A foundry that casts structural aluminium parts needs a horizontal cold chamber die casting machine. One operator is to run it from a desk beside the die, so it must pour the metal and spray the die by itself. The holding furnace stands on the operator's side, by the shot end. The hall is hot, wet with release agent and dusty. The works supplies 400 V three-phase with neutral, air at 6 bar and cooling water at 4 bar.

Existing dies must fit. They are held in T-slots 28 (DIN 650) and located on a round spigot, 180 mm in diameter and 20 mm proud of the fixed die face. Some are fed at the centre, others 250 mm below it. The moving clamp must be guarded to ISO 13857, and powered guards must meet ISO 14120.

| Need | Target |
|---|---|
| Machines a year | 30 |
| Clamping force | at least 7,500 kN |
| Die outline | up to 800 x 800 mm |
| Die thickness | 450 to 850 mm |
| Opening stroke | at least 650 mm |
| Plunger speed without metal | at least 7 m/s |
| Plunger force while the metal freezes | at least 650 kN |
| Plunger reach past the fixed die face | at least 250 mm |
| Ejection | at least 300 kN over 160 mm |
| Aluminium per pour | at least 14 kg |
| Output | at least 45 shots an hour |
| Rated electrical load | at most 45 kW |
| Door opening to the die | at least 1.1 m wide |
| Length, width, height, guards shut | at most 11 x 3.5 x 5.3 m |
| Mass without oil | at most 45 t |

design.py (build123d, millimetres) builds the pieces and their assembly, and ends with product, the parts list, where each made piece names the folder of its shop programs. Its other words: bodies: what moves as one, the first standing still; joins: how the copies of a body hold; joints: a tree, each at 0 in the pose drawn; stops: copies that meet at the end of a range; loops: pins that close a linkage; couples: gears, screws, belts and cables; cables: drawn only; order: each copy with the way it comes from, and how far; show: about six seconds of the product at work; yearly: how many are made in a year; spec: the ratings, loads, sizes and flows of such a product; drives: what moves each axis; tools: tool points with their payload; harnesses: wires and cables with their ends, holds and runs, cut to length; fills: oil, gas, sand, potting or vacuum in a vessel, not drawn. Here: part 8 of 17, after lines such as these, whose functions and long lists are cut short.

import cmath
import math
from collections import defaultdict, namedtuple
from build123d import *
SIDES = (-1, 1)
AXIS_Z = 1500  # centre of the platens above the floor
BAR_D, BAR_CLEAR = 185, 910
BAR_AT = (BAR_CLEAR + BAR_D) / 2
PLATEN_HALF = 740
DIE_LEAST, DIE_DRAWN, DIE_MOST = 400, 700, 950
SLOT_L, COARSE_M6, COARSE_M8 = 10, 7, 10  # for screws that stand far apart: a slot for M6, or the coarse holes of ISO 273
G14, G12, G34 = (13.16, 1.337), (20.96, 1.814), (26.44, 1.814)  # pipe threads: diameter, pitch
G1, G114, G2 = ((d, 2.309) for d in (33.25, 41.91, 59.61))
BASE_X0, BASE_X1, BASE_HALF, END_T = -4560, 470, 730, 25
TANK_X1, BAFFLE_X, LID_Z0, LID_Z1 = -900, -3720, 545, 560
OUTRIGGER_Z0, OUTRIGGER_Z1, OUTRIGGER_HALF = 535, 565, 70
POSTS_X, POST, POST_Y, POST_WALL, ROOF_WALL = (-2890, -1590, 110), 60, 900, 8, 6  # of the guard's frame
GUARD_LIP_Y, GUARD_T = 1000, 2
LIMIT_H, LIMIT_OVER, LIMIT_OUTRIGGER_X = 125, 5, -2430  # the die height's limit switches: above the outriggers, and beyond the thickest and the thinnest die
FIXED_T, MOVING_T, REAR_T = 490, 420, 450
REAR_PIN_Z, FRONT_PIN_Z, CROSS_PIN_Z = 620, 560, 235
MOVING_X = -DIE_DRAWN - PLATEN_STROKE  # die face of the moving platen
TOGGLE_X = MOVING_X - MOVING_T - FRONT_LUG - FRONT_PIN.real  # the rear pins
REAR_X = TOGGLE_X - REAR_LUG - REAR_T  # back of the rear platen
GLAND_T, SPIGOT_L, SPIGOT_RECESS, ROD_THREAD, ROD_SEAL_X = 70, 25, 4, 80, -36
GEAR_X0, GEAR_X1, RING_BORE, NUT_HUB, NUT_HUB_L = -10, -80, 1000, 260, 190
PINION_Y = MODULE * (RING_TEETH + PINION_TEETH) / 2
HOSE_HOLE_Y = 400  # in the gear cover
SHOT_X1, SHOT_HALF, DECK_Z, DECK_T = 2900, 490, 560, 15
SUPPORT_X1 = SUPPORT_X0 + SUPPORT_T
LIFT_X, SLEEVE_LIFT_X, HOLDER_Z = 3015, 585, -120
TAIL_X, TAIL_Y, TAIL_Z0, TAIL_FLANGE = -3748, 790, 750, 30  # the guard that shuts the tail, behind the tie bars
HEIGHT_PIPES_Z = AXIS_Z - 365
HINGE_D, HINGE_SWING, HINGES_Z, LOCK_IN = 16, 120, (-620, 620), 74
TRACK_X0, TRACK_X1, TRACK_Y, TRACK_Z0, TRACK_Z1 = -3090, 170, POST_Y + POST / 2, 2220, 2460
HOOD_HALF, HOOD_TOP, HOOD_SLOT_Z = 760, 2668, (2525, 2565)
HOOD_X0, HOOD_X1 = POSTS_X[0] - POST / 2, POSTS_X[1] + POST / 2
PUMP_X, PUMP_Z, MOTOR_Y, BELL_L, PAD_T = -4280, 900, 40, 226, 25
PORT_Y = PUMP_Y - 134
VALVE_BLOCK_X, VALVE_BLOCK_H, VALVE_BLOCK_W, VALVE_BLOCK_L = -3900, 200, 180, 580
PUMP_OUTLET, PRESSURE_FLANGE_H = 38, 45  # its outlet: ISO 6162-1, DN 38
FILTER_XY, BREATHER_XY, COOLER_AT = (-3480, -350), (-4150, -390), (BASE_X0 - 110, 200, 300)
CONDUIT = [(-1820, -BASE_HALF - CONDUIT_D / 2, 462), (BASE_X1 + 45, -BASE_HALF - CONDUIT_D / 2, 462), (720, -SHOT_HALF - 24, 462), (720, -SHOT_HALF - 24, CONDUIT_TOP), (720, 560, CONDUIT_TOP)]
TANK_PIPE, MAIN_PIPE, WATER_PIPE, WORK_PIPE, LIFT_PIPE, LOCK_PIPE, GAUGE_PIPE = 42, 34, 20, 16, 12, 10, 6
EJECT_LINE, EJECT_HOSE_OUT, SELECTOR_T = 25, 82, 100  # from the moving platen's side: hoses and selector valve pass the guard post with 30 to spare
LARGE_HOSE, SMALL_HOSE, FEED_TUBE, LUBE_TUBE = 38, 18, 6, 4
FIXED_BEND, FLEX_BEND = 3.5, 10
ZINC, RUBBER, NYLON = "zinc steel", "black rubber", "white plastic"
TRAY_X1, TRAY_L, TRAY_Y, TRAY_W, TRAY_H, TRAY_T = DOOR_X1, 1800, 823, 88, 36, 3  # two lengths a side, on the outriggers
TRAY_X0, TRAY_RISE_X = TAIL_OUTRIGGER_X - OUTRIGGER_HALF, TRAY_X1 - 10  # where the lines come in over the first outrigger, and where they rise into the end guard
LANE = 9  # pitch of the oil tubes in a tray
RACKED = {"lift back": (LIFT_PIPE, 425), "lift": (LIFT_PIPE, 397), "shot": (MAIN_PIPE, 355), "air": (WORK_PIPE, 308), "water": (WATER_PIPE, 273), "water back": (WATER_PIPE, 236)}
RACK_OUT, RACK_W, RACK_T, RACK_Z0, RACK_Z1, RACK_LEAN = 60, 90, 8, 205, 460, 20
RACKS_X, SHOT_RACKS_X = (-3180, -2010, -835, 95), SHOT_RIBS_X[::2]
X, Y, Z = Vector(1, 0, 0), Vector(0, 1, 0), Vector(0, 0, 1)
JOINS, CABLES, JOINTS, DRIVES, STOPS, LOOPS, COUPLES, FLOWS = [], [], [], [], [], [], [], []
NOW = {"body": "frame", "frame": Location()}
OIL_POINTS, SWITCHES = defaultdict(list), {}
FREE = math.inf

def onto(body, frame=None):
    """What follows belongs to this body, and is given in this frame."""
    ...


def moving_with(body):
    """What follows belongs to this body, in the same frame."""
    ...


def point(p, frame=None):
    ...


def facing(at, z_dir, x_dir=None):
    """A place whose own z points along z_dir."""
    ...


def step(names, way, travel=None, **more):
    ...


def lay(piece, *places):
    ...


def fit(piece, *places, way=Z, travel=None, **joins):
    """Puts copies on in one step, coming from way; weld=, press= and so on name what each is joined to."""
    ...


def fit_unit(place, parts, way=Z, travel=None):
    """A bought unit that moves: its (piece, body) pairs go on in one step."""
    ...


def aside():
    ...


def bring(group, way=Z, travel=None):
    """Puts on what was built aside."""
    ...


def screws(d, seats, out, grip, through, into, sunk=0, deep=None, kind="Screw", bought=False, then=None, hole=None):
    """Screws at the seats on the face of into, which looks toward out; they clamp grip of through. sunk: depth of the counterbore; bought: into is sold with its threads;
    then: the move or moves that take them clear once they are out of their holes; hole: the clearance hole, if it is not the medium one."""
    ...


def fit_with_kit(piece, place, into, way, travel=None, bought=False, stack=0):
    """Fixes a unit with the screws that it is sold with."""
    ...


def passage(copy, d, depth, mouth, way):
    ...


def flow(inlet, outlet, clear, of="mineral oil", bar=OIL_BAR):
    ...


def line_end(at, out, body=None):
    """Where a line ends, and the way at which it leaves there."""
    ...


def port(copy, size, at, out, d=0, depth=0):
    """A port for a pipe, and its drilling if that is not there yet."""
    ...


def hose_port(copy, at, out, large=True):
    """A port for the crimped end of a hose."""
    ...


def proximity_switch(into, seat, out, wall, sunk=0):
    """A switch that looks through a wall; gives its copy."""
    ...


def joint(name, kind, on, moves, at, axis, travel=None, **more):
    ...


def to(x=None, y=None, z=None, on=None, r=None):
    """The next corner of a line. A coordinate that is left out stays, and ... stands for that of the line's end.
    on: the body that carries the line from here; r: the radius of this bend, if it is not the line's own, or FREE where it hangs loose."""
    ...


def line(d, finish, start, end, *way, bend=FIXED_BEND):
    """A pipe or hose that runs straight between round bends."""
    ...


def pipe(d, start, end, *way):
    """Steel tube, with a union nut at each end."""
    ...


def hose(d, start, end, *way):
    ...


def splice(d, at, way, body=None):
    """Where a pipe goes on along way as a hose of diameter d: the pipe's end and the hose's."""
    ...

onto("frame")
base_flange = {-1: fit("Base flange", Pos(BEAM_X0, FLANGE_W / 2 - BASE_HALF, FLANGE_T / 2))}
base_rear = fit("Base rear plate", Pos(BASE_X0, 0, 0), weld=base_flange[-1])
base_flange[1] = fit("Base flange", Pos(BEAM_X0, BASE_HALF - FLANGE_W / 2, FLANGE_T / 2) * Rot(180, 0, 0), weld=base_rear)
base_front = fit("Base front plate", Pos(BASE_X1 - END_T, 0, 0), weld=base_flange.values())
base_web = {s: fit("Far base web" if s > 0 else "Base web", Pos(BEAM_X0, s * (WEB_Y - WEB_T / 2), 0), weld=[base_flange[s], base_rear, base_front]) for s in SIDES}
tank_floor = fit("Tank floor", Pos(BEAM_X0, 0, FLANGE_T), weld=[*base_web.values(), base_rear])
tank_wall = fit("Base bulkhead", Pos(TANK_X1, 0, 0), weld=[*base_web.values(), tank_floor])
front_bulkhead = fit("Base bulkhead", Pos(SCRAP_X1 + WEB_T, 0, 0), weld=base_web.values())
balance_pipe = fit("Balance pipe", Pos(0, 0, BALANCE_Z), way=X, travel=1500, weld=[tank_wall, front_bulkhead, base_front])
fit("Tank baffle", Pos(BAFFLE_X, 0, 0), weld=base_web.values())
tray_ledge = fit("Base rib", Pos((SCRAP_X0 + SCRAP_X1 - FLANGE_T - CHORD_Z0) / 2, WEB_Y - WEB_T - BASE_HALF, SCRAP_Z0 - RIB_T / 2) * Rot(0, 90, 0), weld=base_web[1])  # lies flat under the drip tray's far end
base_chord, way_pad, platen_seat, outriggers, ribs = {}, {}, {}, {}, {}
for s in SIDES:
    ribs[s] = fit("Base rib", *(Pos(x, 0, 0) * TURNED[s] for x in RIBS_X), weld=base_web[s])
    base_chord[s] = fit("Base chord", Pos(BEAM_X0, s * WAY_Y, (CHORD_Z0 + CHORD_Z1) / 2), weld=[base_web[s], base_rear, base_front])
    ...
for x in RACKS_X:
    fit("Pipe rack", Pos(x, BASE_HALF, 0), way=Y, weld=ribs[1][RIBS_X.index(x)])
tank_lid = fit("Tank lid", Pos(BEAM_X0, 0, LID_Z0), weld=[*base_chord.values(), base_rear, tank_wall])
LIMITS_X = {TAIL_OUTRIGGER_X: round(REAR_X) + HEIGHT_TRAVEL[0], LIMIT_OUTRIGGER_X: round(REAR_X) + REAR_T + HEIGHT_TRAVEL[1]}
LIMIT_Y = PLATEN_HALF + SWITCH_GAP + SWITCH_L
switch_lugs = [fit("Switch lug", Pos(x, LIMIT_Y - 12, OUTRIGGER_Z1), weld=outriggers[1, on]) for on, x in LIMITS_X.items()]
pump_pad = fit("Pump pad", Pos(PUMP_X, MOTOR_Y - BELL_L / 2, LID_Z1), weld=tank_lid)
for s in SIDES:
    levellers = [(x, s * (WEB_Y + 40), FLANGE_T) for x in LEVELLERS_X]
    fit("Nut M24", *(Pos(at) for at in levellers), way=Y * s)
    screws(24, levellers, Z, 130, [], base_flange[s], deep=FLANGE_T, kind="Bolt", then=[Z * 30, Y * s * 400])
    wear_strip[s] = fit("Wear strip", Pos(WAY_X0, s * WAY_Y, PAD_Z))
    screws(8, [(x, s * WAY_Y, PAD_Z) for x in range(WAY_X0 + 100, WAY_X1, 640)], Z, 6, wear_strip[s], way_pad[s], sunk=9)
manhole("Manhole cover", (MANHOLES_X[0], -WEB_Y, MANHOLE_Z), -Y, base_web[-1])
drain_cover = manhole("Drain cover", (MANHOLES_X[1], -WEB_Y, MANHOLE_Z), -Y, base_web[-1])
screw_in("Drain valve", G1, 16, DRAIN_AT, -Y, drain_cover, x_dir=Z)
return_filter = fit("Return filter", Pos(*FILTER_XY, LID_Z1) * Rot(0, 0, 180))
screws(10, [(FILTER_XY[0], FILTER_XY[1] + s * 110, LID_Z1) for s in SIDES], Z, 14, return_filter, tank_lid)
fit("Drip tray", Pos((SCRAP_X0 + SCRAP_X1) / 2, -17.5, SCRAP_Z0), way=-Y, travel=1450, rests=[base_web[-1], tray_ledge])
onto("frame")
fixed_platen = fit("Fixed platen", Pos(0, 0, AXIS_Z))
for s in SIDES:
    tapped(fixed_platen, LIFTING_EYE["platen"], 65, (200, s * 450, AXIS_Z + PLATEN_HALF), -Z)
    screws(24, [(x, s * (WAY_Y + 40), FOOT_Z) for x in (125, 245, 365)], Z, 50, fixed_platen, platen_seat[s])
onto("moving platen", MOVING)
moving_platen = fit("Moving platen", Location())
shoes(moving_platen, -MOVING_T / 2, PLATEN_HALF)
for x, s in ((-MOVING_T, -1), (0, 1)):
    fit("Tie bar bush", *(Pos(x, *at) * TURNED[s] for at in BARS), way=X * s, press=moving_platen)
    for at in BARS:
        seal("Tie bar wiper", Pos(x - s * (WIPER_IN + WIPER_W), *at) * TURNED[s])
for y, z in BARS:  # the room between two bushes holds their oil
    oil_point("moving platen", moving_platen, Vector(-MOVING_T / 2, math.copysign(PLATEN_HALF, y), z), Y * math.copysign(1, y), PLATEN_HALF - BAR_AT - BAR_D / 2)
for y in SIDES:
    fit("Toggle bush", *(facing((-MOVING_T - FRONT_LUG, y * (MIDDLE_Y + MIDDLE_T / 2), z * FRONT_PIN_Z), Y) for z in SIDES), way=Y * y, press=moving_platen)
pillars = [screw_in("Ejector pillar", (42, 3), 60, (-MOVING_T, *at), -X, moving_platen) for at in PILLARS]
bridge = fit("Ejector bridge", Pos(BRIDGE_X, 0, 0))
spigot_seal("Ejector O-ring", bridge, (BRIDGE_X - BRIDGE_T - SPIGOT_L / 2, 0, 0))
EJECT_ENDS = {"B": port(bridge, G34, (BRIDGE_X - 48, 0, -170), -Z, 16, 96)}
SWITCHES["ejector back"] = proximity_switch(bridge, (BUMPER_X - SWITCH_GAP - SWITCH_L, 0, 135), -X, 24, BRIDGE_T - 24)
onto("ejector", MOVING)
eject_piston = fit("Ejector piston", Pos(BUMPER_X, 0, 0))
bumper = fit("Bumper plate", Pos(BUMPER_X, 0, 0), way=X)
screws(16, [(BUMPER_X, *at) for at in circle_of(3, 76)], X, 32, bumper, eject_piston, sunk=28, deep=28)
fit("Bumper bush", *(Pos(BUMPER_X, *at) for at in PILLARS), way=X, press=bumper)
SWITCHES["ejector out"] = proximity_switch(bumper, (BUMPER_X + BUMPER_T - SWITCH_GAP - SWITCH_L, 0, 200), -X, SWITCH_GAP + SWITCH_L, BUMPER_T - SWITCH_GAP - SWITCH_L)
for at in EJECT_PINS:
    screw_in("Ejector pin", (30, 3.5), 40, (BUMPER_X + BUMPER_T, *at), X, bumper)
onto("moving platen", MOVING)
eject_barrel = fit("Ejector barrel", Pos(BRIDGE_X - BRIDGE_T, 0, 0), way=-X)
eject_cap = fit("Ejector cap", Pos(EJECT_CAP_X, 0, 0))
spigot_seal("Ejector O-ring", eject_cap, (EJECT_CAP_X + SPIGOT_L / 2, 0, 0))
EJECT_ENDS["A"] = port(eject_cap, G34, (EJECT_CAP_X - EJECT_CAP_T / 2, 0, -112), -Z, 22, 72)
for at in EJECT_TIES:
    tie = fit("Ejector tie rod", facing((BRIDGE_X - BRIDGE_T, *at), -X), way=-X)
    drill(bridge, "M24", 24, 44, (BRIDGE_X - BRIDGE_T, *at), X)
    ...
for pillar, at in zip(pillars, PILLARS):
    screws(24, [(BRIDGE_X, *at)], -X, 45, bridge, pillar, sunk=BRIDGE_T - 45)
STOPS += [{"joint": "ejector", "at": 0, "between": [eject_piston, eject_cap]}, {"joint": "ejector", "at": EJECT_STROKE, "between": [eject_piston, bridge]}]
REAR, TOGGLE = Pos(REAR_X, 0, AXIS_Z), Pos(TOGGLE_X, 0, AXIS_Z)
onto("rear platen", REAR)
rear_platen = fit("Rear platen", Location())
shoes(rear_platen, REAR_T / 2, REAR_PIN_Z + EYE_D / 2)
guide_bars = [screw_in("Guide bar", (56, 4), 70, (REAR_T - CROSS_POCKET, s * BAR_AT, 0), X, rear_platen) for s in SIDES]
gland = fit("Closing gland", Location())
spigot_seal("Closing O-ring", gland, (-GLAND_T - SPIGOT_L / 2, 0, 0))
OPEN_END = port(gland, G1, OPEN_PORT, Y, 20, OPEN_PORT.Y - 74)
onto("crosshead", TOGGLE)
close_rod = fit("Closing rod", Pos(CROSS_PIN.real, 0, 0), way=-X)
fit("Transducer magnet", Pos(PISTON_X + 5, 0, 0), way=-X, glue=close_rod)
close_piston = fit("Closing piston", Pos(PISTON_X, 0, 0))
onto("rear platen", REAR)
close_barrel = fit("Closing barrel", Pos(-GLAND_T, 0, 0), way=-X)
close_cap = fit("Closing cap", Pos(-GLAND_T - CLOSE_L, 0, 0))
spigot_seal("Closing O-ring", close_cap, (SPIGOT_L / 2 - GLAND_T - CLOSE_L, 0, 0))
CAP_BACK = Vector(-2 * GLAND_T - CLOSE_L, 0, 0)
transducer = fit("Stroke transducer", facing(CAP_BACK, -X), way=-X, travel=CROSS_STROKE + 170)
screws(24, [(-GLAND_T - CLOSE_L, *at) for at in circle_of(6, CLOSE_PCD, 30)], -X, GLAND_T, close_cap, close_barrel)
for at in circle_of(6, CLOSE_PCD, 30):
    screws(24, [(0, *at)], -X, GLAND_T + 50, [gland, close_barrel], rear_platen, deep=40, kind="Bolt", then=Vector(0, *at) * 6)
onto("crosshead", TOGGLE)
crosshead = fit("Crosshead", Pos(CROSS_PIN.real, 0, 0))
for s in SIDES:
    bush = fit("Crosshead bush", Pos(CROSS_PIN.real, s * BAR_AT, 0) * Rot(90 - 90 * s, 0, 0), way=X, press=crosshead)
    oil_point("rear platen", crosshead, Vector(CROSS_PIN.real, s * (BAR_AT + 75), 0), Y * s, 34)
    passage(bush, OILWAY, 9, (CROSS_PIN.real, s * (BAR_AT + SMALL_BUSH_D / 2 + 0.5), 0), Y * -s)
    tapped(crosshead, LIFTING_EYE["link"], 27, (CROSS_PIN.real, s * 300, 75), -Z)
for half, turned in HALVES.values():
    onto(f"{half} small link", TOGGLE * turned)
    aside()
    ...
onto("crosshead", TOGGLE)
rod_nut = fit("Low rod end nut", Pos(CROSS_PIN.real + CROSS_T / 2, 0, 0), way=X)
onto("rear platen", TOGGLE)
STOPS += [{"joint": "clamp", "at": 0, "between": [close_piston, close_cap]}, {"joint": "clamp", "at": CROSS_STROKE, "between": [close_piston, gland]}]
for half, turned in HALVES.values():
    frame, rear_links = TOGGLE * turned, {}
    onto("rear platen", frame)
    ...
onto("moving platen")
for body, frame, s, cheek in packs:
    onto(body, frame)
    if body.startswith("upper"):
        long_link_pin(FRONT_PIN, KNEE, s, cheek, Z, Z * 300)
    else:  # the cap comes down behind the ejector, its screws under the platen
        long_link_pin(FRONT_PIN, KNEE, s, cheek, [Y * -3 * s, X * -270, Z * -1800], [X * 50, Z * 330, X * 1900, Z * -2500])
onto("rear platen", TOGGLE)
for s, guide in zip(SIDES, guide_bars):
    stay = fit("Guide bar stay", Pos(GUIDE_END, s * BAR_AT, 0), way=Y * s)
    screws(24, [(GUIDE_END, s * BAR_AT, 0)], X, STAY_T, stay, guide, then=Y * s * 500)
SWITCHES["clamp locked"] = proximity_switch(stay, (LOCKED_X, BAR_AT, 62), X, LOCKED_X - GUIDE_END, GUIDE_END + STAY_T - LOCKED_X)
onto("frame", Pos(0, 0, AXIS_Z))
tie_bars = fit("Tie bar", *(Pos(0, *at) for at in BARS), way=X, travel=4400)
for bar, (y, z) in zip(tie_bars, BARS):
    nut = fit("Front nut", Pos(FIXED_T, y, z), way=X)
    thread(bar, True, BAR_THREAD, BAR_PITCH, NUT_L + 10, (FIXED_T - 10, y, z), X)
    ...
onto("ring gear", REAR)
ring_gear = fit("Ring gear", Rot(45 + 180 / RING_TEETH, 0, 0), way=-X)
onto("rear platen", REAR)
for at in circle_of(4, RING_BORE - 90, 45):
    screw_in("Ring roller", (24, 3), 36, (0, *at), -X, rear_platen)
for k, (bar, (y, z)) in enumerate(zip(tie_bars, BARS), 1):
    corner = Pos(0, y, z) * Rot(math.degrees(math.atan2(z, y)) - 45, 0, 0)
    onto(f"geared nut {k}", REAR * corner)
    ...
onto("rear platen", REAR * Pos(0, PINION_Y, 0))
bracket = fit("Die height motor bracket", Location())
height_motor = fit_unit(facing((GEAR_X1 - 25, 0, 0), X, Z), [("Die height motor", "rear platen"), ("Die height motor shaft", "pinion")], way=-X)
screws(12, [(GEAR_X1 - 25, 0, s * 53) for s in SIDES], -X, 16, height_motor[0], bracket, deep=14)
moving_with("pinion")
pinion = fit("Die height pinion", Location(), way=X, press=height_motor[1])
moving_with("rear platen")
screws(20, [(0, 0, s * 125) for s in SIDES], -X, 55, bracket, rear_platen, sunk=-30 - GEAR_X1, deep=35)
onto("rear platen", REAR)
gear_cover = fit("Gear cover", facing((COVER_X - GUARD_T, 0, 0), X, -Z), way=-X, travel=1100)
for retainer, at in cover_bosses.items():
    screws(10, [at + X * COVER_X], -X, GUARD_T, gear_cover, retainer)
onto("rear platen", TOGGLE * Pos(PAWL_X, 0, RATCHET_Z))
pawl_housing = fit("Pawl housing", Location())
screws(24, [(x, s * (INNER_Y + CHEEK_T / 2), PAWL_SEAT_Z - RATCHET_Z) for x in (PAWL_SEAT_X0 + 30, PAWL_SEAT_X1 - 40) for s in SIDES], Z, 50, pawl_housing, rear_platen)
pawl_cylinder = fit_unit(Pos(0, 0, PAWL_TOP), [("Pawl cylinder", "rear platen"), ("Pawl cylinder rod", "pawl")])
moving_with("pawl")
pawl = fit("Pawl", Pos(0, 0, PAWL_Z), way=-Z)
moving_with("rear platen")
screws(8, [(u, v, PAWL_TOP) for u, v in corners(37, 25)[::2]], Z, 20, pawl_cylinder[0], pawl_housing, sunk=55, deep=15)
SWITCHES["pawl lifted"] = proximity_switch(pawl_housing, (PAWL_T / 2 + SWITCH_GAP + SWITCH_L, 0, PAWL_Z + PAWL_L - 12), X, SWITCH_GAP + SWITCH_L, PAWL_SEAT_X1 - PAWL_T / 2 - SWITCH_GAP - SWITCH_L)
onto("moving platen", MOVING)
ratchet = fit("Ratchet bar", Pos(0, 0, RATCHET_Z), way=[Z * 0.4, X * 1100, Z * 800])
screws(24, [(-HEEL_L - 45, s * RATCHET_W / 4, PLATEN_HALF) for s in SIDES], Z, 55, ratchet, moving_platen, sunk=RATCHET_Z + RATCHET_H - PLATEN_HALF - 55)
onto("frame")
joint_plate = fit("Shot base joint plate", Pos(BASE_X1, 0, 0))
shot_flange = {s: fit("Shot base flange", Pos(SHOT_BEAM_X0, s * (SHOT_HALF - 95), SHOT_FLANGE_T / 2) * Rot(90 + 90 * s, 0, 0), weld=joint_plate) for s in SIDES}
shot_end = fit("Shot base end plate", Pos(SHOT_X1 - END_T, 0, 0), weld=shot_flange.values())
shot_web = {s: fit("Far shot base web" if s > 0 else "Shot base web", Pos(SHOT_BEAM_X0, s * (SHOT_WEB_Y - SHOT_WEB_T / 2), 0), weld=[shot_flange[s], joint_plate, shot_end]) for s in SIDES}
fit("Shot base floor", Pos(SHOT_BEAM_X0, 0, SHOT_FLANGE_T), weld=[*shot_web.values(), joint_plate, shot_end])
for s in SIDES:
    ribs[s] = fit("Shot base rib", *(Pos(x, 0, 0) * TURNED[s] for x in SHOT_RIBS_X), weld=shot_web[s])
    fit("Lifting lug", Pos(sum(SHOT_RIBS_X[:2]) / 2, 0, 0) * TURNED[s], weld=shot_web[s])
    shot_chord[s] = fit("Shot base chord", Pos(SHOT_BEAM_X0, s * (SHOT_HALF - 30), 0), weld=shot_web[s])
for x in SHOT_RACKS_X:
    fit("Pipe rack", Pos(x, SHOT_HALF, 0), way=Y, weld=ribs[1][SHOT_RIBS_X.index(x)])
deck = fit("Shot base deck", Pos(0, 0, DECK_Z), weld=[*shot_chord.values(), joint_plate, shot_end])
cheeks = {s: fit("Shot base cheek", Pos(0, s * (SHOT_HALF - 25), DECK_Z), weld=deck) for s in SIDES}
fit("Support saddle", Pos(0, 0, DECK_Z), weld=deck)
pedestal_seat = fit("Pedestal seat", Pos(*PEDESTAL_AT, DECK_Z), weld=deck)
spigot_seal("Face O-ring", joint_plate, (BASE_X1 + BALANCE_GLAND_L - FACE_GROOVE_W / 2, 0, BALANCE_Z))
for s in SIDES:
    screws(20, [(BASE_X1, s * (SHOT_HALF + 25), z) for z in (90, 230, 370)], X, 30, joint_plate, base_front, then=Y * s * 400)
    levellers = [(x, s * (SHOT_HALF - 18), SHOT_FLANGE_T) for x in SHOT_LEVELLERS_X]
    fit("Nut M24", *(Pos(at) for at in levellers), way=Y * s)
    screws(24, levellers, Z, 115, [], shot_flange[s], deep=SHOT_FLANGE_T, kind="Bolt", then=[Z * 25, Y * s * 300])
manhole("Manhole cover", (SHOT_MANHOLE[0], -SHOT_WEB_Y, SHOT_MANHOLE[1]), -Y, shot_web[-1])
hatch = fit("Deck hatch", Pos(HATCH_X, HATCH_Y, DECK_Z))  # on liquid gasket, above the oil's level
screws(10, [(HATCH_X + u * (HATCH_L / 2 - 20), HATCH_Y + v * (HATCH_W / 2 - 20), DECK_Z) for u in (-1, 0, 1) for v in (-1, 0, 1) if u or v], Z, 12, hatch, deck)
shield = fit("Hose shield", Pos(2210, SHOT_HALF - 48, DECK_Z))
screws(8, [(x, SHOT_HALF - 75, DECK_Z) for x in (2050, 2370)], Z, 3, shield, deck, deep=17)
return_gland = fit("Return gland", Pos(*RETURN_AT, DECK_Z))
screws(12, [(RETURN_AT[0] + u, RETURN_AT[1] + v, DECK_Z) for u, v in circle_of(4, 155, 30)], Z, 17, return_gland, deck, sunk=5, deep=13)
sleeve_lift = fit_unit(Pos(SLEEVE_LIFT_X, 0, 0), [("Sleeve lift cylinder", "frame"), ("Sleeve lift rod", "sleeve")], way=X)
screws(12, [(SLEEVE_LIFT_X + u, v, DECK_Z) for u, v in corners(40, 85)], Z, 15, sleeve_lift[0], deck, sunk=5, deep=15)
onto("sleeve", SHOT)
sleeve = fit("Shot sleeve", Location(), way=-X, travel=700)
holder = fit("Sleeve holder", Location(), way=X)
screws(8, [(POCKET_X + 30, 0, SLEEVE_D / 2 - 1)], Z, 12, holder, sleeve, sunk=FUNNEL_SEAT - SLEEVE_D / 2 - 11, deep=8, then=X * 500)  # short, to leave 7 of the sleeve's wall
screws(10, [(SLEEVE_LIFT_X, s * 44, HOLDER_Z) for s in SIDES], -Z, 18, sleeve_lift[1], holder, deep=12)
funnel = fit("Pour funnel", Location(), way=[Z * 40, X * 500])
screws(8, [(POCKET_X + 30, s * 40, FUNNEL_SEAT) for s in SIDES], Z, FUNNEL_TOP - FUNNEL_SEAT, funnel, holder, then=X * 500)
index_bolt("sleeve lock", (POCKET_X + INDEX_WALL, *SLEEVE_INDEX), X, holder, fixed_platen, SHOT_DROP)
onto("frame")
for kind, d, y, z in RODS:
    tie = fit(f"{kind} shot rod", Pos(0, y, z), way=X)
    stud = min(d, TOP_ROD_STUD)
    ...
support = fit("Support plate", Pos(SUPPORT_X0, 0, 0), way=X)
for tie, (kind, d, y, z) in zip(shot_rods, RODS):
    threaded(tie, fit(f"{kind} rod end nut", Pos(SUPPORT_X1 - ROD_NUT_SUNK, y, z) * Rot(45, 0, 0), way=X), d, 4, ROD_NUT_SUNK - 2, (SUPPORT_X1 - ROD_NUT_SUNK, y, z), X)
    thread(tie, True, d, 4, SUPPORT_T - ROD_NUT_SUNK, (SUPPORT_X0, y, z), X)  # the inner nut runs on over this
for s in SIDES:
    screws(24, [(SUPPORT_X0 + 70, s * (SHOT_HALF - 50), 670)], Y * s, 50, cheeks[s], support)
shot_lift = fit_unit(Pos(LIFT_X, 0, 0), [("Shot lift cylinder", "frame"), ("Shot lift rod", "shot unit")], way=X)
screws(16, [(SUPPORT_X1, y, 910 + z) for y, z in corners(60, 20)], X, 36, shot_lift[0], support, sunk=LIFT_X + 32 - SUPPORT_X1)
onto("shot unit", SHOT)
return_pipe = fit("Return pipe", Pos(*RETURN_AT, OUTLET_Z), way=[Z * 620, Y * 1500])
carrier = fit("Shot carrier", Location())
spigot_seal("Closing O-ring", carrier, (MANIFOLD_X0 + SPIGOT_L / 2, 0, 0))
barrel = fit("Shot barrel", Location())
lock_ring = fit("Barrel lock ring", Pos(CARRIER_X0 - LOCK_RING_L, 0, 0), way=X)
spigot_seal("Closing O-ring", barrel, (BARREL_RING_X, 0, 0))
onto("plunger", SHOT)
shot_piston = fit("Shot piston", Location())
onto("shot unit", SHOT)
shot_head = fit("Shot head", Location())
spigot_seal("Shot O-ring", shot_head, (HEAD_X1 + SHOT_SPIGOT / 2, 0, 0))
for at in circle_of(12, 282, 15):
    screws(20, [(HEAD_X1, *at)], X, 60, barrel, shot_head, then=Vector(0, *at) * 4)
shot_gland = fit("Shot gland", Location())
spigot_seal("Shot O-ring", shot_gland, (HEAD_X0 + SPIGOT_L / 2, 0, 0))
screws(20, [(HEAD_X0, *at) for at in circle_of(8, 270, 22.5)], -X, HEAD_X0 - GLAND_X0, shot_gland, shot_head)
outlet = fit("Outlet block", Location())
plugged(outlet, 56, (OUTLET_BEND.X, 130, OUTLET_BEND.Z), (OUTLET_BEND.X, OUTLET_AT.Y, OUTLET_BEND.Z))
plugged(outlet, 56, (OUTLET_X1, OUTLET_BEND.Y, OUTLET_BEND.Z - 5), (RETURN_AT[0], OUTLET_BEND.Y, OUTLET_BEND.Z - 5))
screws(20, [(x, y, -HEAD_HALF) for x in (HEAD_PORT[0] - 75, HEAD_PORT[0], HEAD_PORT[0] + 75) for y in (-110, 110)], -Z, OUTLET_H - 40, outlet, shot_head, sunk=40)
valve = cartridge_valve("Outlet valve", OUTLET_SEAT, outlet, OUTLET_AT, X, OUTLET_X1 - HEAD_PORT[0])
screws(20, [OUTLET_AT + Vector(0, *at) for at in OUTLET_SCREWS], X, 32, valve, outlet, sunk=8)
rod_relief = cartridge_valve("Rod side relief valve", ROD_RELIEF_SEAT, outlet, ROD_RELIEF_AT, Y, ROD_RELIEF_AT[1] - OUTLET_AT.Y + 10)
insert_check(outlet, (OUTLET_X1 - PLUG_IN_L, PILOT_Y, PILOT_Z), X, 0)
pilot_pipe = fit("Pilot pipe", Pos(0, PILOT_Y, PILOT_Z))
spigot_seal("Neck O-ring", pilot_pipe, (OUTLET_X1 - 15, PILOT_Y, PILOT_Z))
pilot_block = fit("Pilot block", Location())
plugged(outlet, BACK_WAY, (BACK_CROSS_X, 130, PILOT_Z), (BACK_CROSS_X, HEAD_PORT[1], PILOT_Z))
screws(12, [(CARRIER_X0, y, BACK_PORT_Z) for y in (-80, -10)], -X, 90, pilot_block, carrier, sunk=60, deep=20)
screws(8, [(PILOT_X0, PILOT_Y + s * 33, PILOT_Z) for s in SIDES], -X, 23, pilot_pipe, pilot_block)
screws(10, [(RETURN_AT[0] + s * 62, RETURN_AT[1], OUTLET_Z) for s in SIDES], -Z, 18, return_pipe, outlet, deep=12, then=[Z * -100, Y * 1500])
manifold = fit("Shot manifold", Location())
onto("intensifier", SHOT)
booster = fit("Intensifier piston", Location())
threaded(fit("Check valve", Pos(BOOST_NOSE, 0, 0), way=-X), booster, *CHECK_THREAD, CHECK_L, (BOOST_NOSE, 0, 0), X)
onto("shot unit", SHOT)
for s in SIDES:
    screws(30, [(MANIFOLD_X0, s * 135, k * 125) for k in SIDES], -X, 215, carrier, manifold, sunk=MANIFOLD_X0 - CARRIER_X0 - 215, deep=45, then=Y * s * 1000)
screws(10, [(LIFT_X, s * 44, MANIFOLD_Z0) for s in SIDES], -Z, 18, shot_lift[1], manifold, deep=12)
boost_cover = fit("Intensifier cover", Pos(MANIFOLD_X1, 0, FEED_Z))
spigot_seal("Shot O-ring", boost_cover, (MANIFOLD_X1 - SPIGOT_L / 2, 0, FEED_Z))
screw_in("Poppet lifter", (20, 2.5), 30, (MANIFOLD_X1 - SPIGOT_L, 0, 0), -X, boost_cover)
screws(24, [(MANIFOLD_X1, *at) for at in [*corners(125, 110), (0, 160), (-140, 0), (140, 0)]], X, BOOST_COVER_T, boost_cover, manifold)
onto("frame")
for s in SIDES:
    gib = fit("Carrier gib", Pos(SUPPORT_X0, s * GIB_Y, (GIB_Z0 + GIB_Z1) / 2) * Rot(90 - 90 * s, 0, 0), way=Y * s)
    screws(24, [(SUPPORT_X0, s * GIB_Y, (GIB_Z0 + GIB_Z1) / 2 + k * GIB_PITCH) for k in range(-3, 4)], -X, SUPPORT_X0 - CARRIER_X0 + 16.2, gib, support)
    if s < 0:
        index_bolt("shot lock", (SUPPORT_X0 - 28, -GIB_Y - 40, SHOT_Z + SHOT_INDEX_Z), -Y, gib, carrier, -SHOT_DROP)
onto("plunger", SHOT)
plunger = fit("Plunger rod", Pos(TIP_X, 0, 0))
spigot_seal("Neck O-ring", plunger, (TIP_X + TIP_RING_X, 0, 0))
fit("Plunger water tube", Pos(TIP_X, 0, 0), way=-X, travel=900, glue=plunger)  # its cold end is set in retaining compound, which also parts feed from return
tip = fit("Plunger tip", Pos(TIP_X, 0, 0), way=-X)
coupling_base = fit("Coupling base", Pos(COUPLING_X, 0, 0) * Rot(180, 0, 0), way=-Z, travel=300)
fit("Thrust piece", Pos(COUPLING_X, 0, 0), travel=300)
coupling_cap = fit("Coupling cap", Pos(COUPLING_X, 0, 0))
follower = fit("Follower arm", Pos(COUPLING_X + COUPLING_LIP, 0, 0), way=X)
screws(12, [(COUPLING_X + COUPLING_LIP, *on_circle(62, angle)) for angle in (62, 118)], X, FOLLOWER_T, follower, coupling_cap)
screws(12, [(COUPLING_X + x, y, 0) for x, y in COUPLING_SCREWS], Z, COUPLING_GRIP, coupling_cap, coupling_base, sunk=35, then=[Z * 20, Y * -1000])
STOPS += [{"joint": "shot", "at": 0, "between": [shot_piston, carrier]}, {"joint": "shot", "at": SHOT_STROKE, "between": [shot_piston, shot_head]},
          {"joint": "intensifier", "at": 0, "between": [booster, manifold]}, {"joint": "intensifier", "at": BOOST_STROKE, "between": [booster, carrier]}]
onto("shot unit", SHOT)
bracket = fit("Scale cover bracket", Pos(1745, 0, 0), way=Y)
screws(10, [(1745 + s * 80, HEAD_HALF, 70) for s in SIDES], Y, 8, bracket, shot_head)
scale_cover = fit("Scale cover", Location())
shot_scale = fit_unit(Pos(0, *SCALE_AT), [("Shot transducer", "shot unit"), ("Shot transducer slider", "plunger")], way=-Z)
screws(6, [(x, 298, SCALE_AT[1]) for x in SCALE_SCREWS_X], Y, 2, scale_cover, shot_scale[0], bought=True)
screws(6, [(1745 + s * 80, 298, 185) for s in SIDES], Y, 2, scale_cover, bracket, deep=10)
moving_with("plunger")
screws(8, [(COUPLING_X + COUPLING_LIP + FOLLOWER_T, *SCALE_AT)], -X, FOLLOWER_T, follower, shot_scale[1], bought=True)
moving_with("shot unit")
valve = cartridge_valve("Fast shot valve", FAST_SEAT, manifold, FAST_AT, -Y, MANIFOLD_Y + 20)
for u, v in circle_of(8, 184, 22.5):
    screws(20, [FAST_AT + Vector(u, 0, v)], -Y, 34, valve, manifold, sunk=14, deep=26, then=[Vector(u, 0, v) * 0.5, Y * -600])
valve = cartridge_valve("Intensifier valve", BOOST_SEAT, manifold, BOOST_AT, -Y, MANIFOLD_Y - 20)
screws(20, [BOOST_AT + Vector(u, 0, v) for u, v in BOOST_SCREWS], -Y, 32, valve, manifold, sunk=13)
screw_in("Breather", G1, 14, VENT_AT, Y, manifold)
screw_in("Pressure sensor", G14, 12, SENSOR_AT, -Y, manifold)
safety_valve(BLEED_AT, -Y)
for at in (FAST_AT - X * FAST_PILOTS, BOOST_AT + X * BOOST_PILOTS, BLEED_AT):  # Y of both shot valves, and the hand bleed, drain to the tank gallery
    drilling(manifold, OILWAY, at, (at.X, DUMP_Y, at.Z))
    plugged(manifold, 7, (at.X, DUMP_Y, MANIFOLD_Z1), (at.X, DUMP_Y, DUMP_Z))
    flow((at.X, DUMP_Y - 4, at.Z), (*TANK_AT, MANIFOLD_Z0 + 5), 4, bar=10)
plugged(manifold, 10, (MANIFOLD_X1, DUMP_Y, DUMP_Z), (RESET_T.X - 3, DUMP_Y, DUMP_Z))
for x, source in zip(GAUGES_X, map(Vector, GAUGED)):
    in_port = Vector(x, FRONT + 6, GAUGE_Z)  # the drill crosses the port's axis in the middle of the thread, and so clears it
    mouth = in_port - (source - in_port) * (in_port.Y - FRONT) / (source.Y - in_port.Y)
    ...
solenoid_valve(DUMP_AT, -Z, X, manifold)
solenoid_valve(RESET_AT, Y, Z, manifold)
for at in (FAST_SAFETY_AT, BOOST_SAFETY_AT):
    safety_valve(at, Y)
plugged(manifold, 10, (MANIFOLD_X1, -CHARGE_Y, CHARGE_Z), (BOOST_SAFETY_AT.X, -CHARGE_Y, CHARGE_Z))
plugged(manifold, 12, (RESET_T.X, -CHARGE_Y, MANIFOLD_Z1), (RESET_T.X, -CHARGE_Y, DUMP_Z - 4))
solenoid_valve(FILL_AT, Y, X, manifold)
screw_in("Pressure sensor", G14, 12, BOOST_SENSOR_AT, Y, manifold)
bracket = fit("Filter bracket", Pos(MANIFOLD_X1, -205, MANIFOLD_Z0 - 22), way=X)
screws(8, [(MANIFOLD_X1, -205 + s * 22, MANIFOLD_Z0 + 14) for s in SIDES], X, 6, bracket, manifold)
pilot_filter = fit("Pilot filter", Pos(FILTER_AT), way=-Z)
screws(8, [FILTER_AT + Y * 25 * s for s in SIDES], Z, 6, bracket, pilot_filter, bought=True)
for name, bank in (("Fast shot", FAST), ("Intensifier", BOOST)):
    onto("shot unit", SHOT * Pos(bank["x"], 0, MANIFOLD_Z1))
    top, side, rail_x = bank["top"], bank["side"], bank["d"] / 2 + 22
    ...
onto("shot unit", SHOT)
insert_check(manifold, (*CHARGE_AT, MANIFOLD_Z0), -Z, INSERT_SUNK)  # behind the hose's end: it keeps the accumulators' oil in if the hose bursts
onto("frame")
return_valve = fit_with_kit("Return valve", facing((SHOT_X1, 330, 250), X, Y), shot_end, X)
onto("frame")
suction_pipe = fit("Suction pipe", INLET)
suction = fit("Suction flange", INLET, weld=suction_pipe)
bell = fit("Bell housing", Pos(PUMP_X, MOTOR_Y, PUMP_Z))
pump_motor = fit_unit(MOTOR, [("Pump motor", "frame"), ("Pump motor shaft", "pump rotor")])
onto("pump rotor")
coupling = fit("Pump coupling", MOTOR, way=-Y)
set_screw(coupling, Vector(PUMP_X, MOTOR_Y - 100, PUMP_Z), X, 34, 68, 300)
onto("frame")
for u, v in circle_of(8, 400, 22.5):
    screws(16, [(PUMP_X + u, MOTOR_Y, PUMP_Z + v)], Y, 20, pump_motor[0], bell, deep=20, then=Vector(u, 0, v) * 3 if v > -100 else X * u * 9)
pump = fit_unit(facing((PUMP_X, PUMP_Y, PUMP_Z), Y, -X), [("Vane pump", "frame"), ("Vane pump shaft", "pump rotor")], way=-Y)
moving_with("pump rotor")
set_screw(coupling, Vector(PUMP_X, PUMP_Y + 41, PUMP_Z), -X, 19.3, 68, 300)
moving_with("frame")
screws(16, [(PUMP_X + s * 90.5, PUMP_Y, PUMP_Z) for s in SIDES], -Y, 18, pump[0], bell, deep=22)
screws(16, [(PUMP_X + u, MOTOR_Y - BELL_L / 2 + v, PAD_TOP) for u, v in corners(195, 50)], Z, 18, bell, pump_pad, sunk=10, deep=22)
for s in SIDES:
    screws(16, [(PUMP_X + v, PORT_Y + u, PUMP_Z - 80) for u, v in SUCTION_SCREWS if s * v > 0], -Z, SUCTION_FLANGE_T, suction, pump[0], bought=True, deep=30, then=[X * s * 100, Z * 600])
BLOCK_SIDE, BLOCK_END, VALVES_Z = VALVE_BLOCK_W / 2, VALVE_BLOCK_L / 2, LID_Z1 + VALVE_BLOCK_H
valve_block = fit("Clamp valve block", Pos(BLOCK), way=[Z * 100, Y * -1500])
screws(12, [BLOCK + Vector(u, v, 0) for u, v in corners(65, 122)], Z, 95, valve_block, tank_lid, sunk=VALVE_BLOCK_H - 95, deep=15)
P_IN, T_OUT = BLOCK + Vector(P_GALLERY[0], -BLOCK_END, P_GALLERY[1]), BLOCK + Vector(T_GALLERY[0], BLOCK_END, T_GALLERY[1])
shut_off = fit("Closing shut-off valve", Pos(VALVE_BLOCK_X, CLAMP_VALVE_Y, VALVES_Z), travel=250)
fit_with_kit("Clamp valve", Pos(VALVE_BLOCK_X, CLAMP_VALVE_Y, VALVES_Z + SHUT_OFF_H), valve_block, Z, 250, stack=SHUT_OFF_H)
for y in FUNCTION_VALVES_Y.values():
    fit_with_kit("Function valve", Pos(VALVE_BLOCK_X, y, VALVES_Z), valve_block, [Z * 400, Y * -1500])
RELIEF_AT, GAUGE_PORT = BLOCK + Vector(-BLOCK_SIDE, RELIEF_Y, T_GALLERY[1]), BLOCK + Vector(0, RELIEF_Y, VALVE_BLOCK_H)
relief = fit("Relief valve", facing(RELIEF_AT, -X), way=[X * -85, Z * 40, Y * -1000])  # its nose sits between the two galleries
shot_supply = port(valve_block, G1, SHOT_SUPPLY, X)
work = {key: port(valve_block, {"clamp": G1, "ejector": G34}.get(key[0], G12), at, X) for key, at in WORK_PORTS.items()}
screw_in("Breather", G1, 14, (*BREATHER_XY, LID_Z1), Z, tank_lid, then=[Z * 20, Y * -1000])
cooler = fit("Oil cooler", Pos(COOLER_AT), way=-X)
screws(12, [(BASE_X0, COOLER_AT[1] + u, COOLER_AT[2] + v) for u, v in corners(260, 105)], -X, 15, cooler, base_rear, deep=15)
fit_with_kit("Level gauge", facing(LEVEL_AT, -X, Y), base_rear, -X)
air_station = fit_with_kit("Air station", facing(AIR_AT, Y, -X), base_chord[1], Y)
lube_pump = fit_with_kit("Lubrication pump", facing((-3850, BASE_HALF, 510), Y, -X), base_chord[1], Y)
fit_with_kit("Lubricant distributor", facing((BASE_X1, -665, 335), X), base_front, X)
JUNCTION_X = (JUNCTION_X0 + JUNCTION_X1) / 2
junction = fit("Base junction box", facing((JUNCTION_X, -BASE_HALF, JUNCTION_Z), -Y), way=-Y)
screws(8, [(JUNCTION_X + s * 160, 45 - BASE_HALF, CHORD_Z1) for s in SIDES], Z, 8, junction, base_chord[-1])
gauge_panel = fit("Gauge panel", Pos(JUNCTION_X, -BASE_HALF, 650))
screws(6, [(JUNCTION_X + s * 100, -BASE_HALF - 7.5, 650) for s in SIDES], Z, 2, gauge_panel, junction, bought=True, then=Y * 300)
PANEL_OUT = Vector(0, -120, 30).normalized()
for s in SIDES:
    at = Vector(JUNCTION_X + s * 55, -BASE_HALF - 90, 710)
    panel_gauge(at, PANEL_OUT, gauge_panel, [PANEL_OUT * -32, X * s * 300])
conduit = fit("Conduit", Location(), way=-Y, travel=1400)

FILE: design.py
for x in (-1720, -1100, -200):
    JOINS.append([fit_with_kit("Pipe clip", facing((x, -BASE_HALF, CONDUIT[0][2]), -Y), base_chord[-1], -Y), conduit, "clamp"])

# Oil: pump, valve block, cooler, return filter
COOLER_PORTS = {s: port(cooler, G114, Vector(COOLER_AT) + Vector(0, s * 312, 110), Z) for s in SIDES}
pipe(TANK_PIPE, port(pump[0], G114, (PUMP_X, PORT_Y, PUMP_Z + 80 + PRESSURE_FLANGE_H), Z), port(valve_block, G114, P_IN, -Y), to(z=1200), to(x=..., y=-470), to(z=...))  # 4.4 m/s
pipe(TANK_PIPE, port(valve_block, G114, T_OUT, Y), COOLER_PORTS[1], to(y=...), to(x=..., z=612))
pipe(TANK_PIPE, COOLER_PORTS[-1], port(return_filter, G114, (FILTER_XY[0] - 120, FILTER_XY[1], LID_Z1 + 55), -X), to(z=602), to(-4500, -470), to(x=-3840), to(-3680, ..., ...))
PANEL_GAUGES = {s: line_end((JUNCTION_X + s * 55, -BASE_HALF - 63, 703), -PANEL_OUT) for s in SIDES}
pipe(GAUGE_PIPE, port(valve_block, G12, GAUGE_PORT, Z), PANEL_GAUGES[1], to(z=800), to(x=-3960), to(y=-600), to(x=..., z=700))

# Closing cylinder and die height motor: pipes to the far side, then hoses in loops that roll with the die height
REAR_BODY, MOVING_BODY, PLATEN_BACK = "rear platen", "moving platen", MOVING_X - MOVING_T
ACROSS_X = -3645  # where the main pipes cross to the far side, under the gear cover's way
CLOSE_PORT = point(CAP_BACK - Z * 65, REAR)
passage(close_cap, 20, GLAND_T + SPIGOT_L, CLOSE_PORT, X)
flow(CLOSE_PORT + X * 5, CLOSE_PORT + X * (GLAND_T + SPIGOT_L - 2), 16)
moving_with(REAR_BODY)
CLOSE_END = hose_port(close_cap, CLOSE_PORT, -X)
HEIGHT_ENDS = {s: hose_port(height_motor[0], point((GEAR_X1 - 235, PINION_Y + s * 22, 0), REAR), -X, False) for s in SIDES}
pipe_end, open_hose = splice(LARGE_HOSE, (TAIL_X - DIE_DRAWN + DIE_LEAST - 60, HOSE_HOLE_Y, AXIS_Z), -X)
pipe(MAIN_PIPE, OPEN_END, pipe_end, to(y=...))
moving_with("frame")
CLOSE_LOOP_X, CLOSE_LOOP_Y = -4810, 860
for mark, x, y, apex, end in (("A", -4200, CLOSE_LOOP_Y, CLOSE_LOOP_X, CLOSE_END), ("B", -3950, 800, -4700, open_hose)):
    pipe_end, hose_start = splice(LARGE_HOSE, (x, y, work["clamp", mark].at.Z), -X)
    pipe(MAIN_PIPE, work["clamp", mark], pipe_end, to(x=ACROSS_X), to(y=...))
    hose(LARGE_HOSE, hose_start, end, to(x=apex), to(y=..., z=..., on=REAR_BODY))
for mark, s, x, z in (("A", -1, -3695, 810), ("B", 1, -3720, 840)):
    pipe_end, hose_start = splice(SMALL_HOSE, (-3800, HEIGHT_ENDS[s].at.Y, HEIGHT_PIPES_Z), -X)
    pipe(WORK_PIPE, work["die height", mark], pipe_end, to(x=x), to(z=z), to(y=...), to(z=...))
    hose(SMALL_HOSE, hose_start, HEIGHT_ENDS[s], to(x=-4170), to(z=...))

# Ejector: pipes along the far tray, hoses in a loop that rolls with the moving platen, and pipes across the platen's back
TRAY_FLOOR, TRAY_PIPES_Y, EJECT_PIPES_Y = OUTRIGGER_Z1 + TRAY_T, (TRAY_Y + 24, TRAY_Y + 35), TRAY_Y + 28
TURN_X, APEX_X, LOOP_Z = -1480, -2450, 700
SELECTOR_AT = Vector(PLATEN_BACK, PLATEN_HALF, AXIS_Z - 160)
moving_with(MOVING_BODY)
selector = fit("Core selector valve", Pos(SELECTOR_AT), way=Y)
screws(12, [SELECTOR_AT + Vector(55, 0, z) for z in (-50, 70)], Y, SELECTOR_T - 14, selector, moving_platen, sunk=14)
moving_with("frame")
for layer, (mark, low, inlet, down, level) in enumerate((("A", 823, -10, 76, 1135), ("B", 783, 30, 30, 1170))):  # one loop lies inside the other
    low_pipe, low_hose = splice(EJECT_LINE, (TURN_X - 170, PLATEN_HALF + EJECT_HOSE_OUT, low), -X)
    pipe(EJECT_LINE, work["ejector", mark], low_pipe, to(x=ACROSS_X + 32), to(y=EJECT_PIPES_Y), to(x=TRAY_X0 + 130, z=TRAY_FLOOR + (layer + 0.5) * (EJECT_LINE + 1)), to(x=TURN_X - 28 * layer), to(y=..., z=...))
    hose(EJECT_LINE, low_hose, line_end(SELECTOR_AT + Vector(-60, EJECT_HOSE_OUT, inlet), -X, MOVING_BODY), to(x=APEX_X - 40 * layer), to(z=...))
    pipe(EJECT_LINE, line_end(SELECTOR_AT + Vector(-25, down, -75), -Z, MOVING_BODY), EJECT_ENDS[mark], to(z=level), to(y=...),
         *([to(x=PLATEN_BACK - 420), to(x=..., z=AXIS_Z - 230)] if mark == "A" else [to(x=...)]))

# To the shot end, in the racks
RACK_Y, SHOT_RACK_Y, DROP_Y = BASE_HALF + RACK_OUT, SHOT_HALF + RACK_OUT, BASE_HALF + 25


def racked(name, x):
    """The way of a pipe from the valve block over the far chord, at x, and down to its slot."""
    return to(x=x), to(y=DROP_Y), to(y=RACK_Y, z=RACKED[name][1])


ON_TO_SHOT_BASE = to(x=BASE_X1 + 150), to(BASE_X1 + 530, SHOT_RACK_Y)
pipe(MAIN_PIPE, shot_supply, port(return_valve, G1, (SHOT_X1 + 50, 390, 250), Y), *racked("shot", ACROSS_X), *ON_TO_SHOT_BASE, to(x=SHOT_RACKS_X[1] + 40), to(x=..., z=...))
# Lifts: under the shot lift's piston; from its rod side under the sleeve lift's piston; and back from that one's rod side
pipe(LIFT_PIPE, work["lifts", "A"], line_end((LIFT_X - 62, 0, 535), -X), *racked("lift", ACROSS_X + 50), *ON_TO_SHOT_BASE, to(x=SHOT_X1 + 8), to(y=0), to(z=...))
pipe(LIFT_PIPE, line_end((SUPPORT_X1 + 15, 80, 910), Y), line_end((SLEEVE_LIFT_X, 62, 602), Y), to(y=140), to(z=RACKED["lift back"][1]), to(y=SHOT_RACK_Y), to(x=...), to(z=...))
pipe(LIFT_PIPE, work["lifts", "B"], line_end((SLEEVE_LIFT_X - 30, 62, 958), Y), *racked("lift back", ACROSS_X + 66), to(x=...), to(z=602), to(y=125), to(z=...))

# The oil tubes cross the tail between pump and valve block, under the wiring, and go on in the trays beside or over it
BUNDLE_X, BUNDLE_Z = VALVE_BLOCK_X - BLOCK_SIDE - 14, 624


def in_bundle(column, layer):
    return BUNDLE_X - LANE * column, BUNDLE_Z + LANE * layer


def in_tray(s, lane):
    """Across the tray, and up."""
    layer, column = divmod(lane, 2)
    return (TRAY_Y - 28 + LANE * column, TRAY_FLOOR + TRAY_H) if s > 0 else (-TRAY_Y + 33 - LANE * column, TRAY_FLOOR + LANE * (layer + 0.5))


def along_tray(s, lane, x):
    """The way from the tail down into a tray, and along it as far as x."""
    y, z = in_tray(s, lane)
    return to(TRAY_X0 - 160, y, z + 33), to(x=TRAY_X0 - 30, z=z), to(x=x)


def to_front(column, layer, lane, x):
    """The way from the far side through the bundle into the front tray."""
    across_x, z = in_bundle(column, layer)
    return to(z=z), to(x=across_x), to(y=-620 - LANE * lane), *along_tray(-1, lane, x)


def rolling(apex, top):
    """From a tray up and back into a loop that rolls with a platen."""
    return to(z=LOOP_Z), to(x=apex, r=(top - LOOP_Z) / 2 - 5), to(z=top, r=(top - LOOP_Z) / 2 - 5)


# Central lubrication: the oiler feeds a distributor on each side of the rear and of the moving platen
OILER_X, OILER_TOP, BEHIND_BARS = -3850, 600, BAR_AT - BAR_D / 2 - 7
oiler_top = lambda k: line_end((OILER_X - 85 + 15 * k, BASE_HALF + 20, OILER_TOP), Z, "frame")
FEED_LANES = {(REAR_BODY, 1): 0, (MOVING_BODY, 1): 1, (REAR_BODY, -1): 2, (MOVING_BODY, -1): 0}


def to_oil_point(end, group, s, k, up):
    """The way from a distributor, over the side of its platen, to an oil point; up: 1 or -1; k: its place among the tubes that go that way."""
    if end.body == "crosshead":  # in a loop for its stroke, and on along its arm to the pin
        loop = [to(z=AXIS_Z - 400 - 8 * k, r=90), to(x=end.at.X, on=end.body, r=90)]
        return [*loop, to(z=...)] if abs(end.at.Y) > BAR_AT else [*loop, to(z=AXIS_Z + s * 79), to(y=end.at.Y + s * 20), to(z=...)]
    if abs(end.at.Y) > BAR_AT:
        return [to(z=end.at.Z - up * 70), to(..., s * (PLATEN_HALF + 24), ...)]
    face = REAR_X + REAR_T + 7 if group == REAR_BODY else PLATEN_BACK - 7
    way = [to(z=AXIS_Z + up * (412 + 5 * k)), to(x=face), to(y=s * BEHIND_BARS)]
    if group == REAR_BODY and end.body != group:  # loosely past the rear pin, and along the rear link
        return [*way, to(x=min(TOGGLE_X, end.at.X + 100), z=AXIS_Z + up * REAR_PIN_Z, r=FREE), to(x=..., z=..., on=f"{'upper' if up > 0 else 'lower'} rear link")]
    return [*way, to(x=..., z=..., on=end.body)]


for (body, s), ends in OIL_POINTS.items():
    slab, x = (rear_platen, REAR_X + 100) if body == REAR_BODY else (moving_platen, MOVING_X - MOVING_T / 2)
    onto(body)
    at = Vector(x, s * PLATEN_HALF, AXIS_Z)
    fit_with_kit("Lubricant distributor", facing(at, Y * s), slab, Y * s)
    for up in SIDES:
        served = [end for end in ends if (end.at.Z > AXIS_Z and end.body != "crosshead") == (up > 0)]
        for k, end in enumerate(served):
            row, u = k // 2, (30 * ((k + k // 4) % 2) - 15) * (1 if body == REAR_BODY else -1)  # a fifth tube takes the outlet that the other three leave free
            line(LUBE_TUBE, NYLON, line_end(at + Vector(u, s * 52, up * (54 - 36 * row)), Y * s), end, to(y=s * (PLATEN_HALF + 68 + 6 * row)), to(z=AXIS_Z + up * 110),
                 to(x + u * (1 + row / 3), s * (PLATEN_HALF + 7 + 5 * k), AXIS_Z + up * 220), *to_oil_point(end, body, s, k, up))
    lane = FEED_LANES[body, s]
    start, way = (line_end((OILER_X + 110, TRAY_Y + 23 + LANE * lane, OILER_TOP - 8), X, "frame"), [to(x=TRAY_X0 - 120), to(x=TRAY_X0 - 60, z=TRAY_FLOOR + TRAY_H + 6), to(TRAY_X0 + 40, *in_tray(1, lane))]) if s > 0 else (oiler_top(lane), to_front(-1, lane, lane, TRAY_X0))
    loop = [to(x=x + 500, r=120), to(z=860, r=120)] if body == REAR_BODY else [to(x=TURN_X), *rolling(APEX_X, 1220)]
    line(FEED_TUBE, NYLON, start, line_end(at + Vector(0, s * 16, -95), -Z), *way, *loop, to(x=..., on=body, r=FLEX_BEND * FEED_TUBE), to(y=..., z=AXIS_Z - 130))
onto("frame")
line(FEED_TUBE, NYLON, oiler_top(1), line_end((BASE_X1 + 16, -695, 400), -Y), *to_front(-1, 1, 1, BASE_X1 - 120), to(..., -BASE_HALF + 4), to(z=...))  # to the tip oiler's distributor
line(FEED_TUBE, NYLON, oiler_top(3), PANEL_GAUGES[-1], to(z=in_bundle(-1, 3)[1]), to(x=in_bundle(-1, 3)[0]), to(y=-480), to(y=-570, z=680), to(x=...))
for lug, x, name in zip(switch_lugs, LIMITS_X.values(), ("thickest die", "thinnest die")):
    SWITCHES[name] = proximity_switch(lug, (x, LIMIT_Y, OUTRIGGER_Z1 + LIMIT_H), Y, 12)

# Guard frame
onto("frame")
posts, tracks, fascias, end_guards, toggle_guards, tail_guards, mullions, sliding = {}, {}, {}, {}, {}, {}, {}, {}
for s in SIDES:
    for x in POSTS_X:
        posts[s, x] = fit("Guard post", Pos(x, s * POST_Y, 0), way=Y * s, weld=outriggers[s, x])
roof = [fit("Roof beam", Pos(x, 0, TRACK_Z1 - POST / 2), weld=[posts[s, x] for s in SIDES]) for x in POSTS_X[:2]]
aside()
hood = fit("Hood", Location())
for x, way in ((HOOD_X0 - GUARD_T, -X), (HOOD_X1, X)):
    fit("Hood end", Pos(x, 0, 0), way=way, weld=hood)
bring("hood")
for beam, x in zip(roof, POSTS_X):
    screws(6, [(x, s * (HOOD_HALF + 60), TRACK_Z1) for s in SIDES], Z, GUARD_T, hood, beam, hole=COARSE_M6)


def door_lock(leaf, at, out, cam=None, turned=0):
    """cam: the body of the lock's cam; turned: its angle from the catch, as drawn."""
    place, door = facing(at, -out, Z.cross(out)), NOW["body"]
    lock = lay("Door lock", place)
    if cam:
        moving_with(cam)
        lock += lay("Lock cam", place * Rot(0, 0, turned))
        moving_with(door)
    step(lock[:1], out)
    if cam:
        step(lock[1:], -out, 80)
    screws(4, [Vector(at) + Z * 45 * k for k in SIDES], -out, GUARD_T, leaf, lock[0], bought=True, deep=6)
    return lock


def hinge_on(leaf, frame, on, at, out, toward, heights):
    """Hangs the leaf, of the present body, on two hinges; at: the middle of the gap; toward: from the leaf to its frame."""
    body, axis, pin = NOW["body"], out.cross(toward), at + out * (HINGE_D / 2 + 1)
    for z in heights:
        halves = fit_unit(facing(pin + Z * z, axis, toward), [("Hinge frame half", on), ("Hinge door half", body)], way=out)
        JOINS.extend([[halves[0], frame, "weld"], [halves[1], leaf, "weld"]])
    joint(body, "hinge", on, body, pin, axis, (0, HINGE_SWING), holds_by="hand")
    STOPS.append({"joint": body, "at": HINGE_SWING, "between": [leaf, halves[0]]})
    moving_with(on)
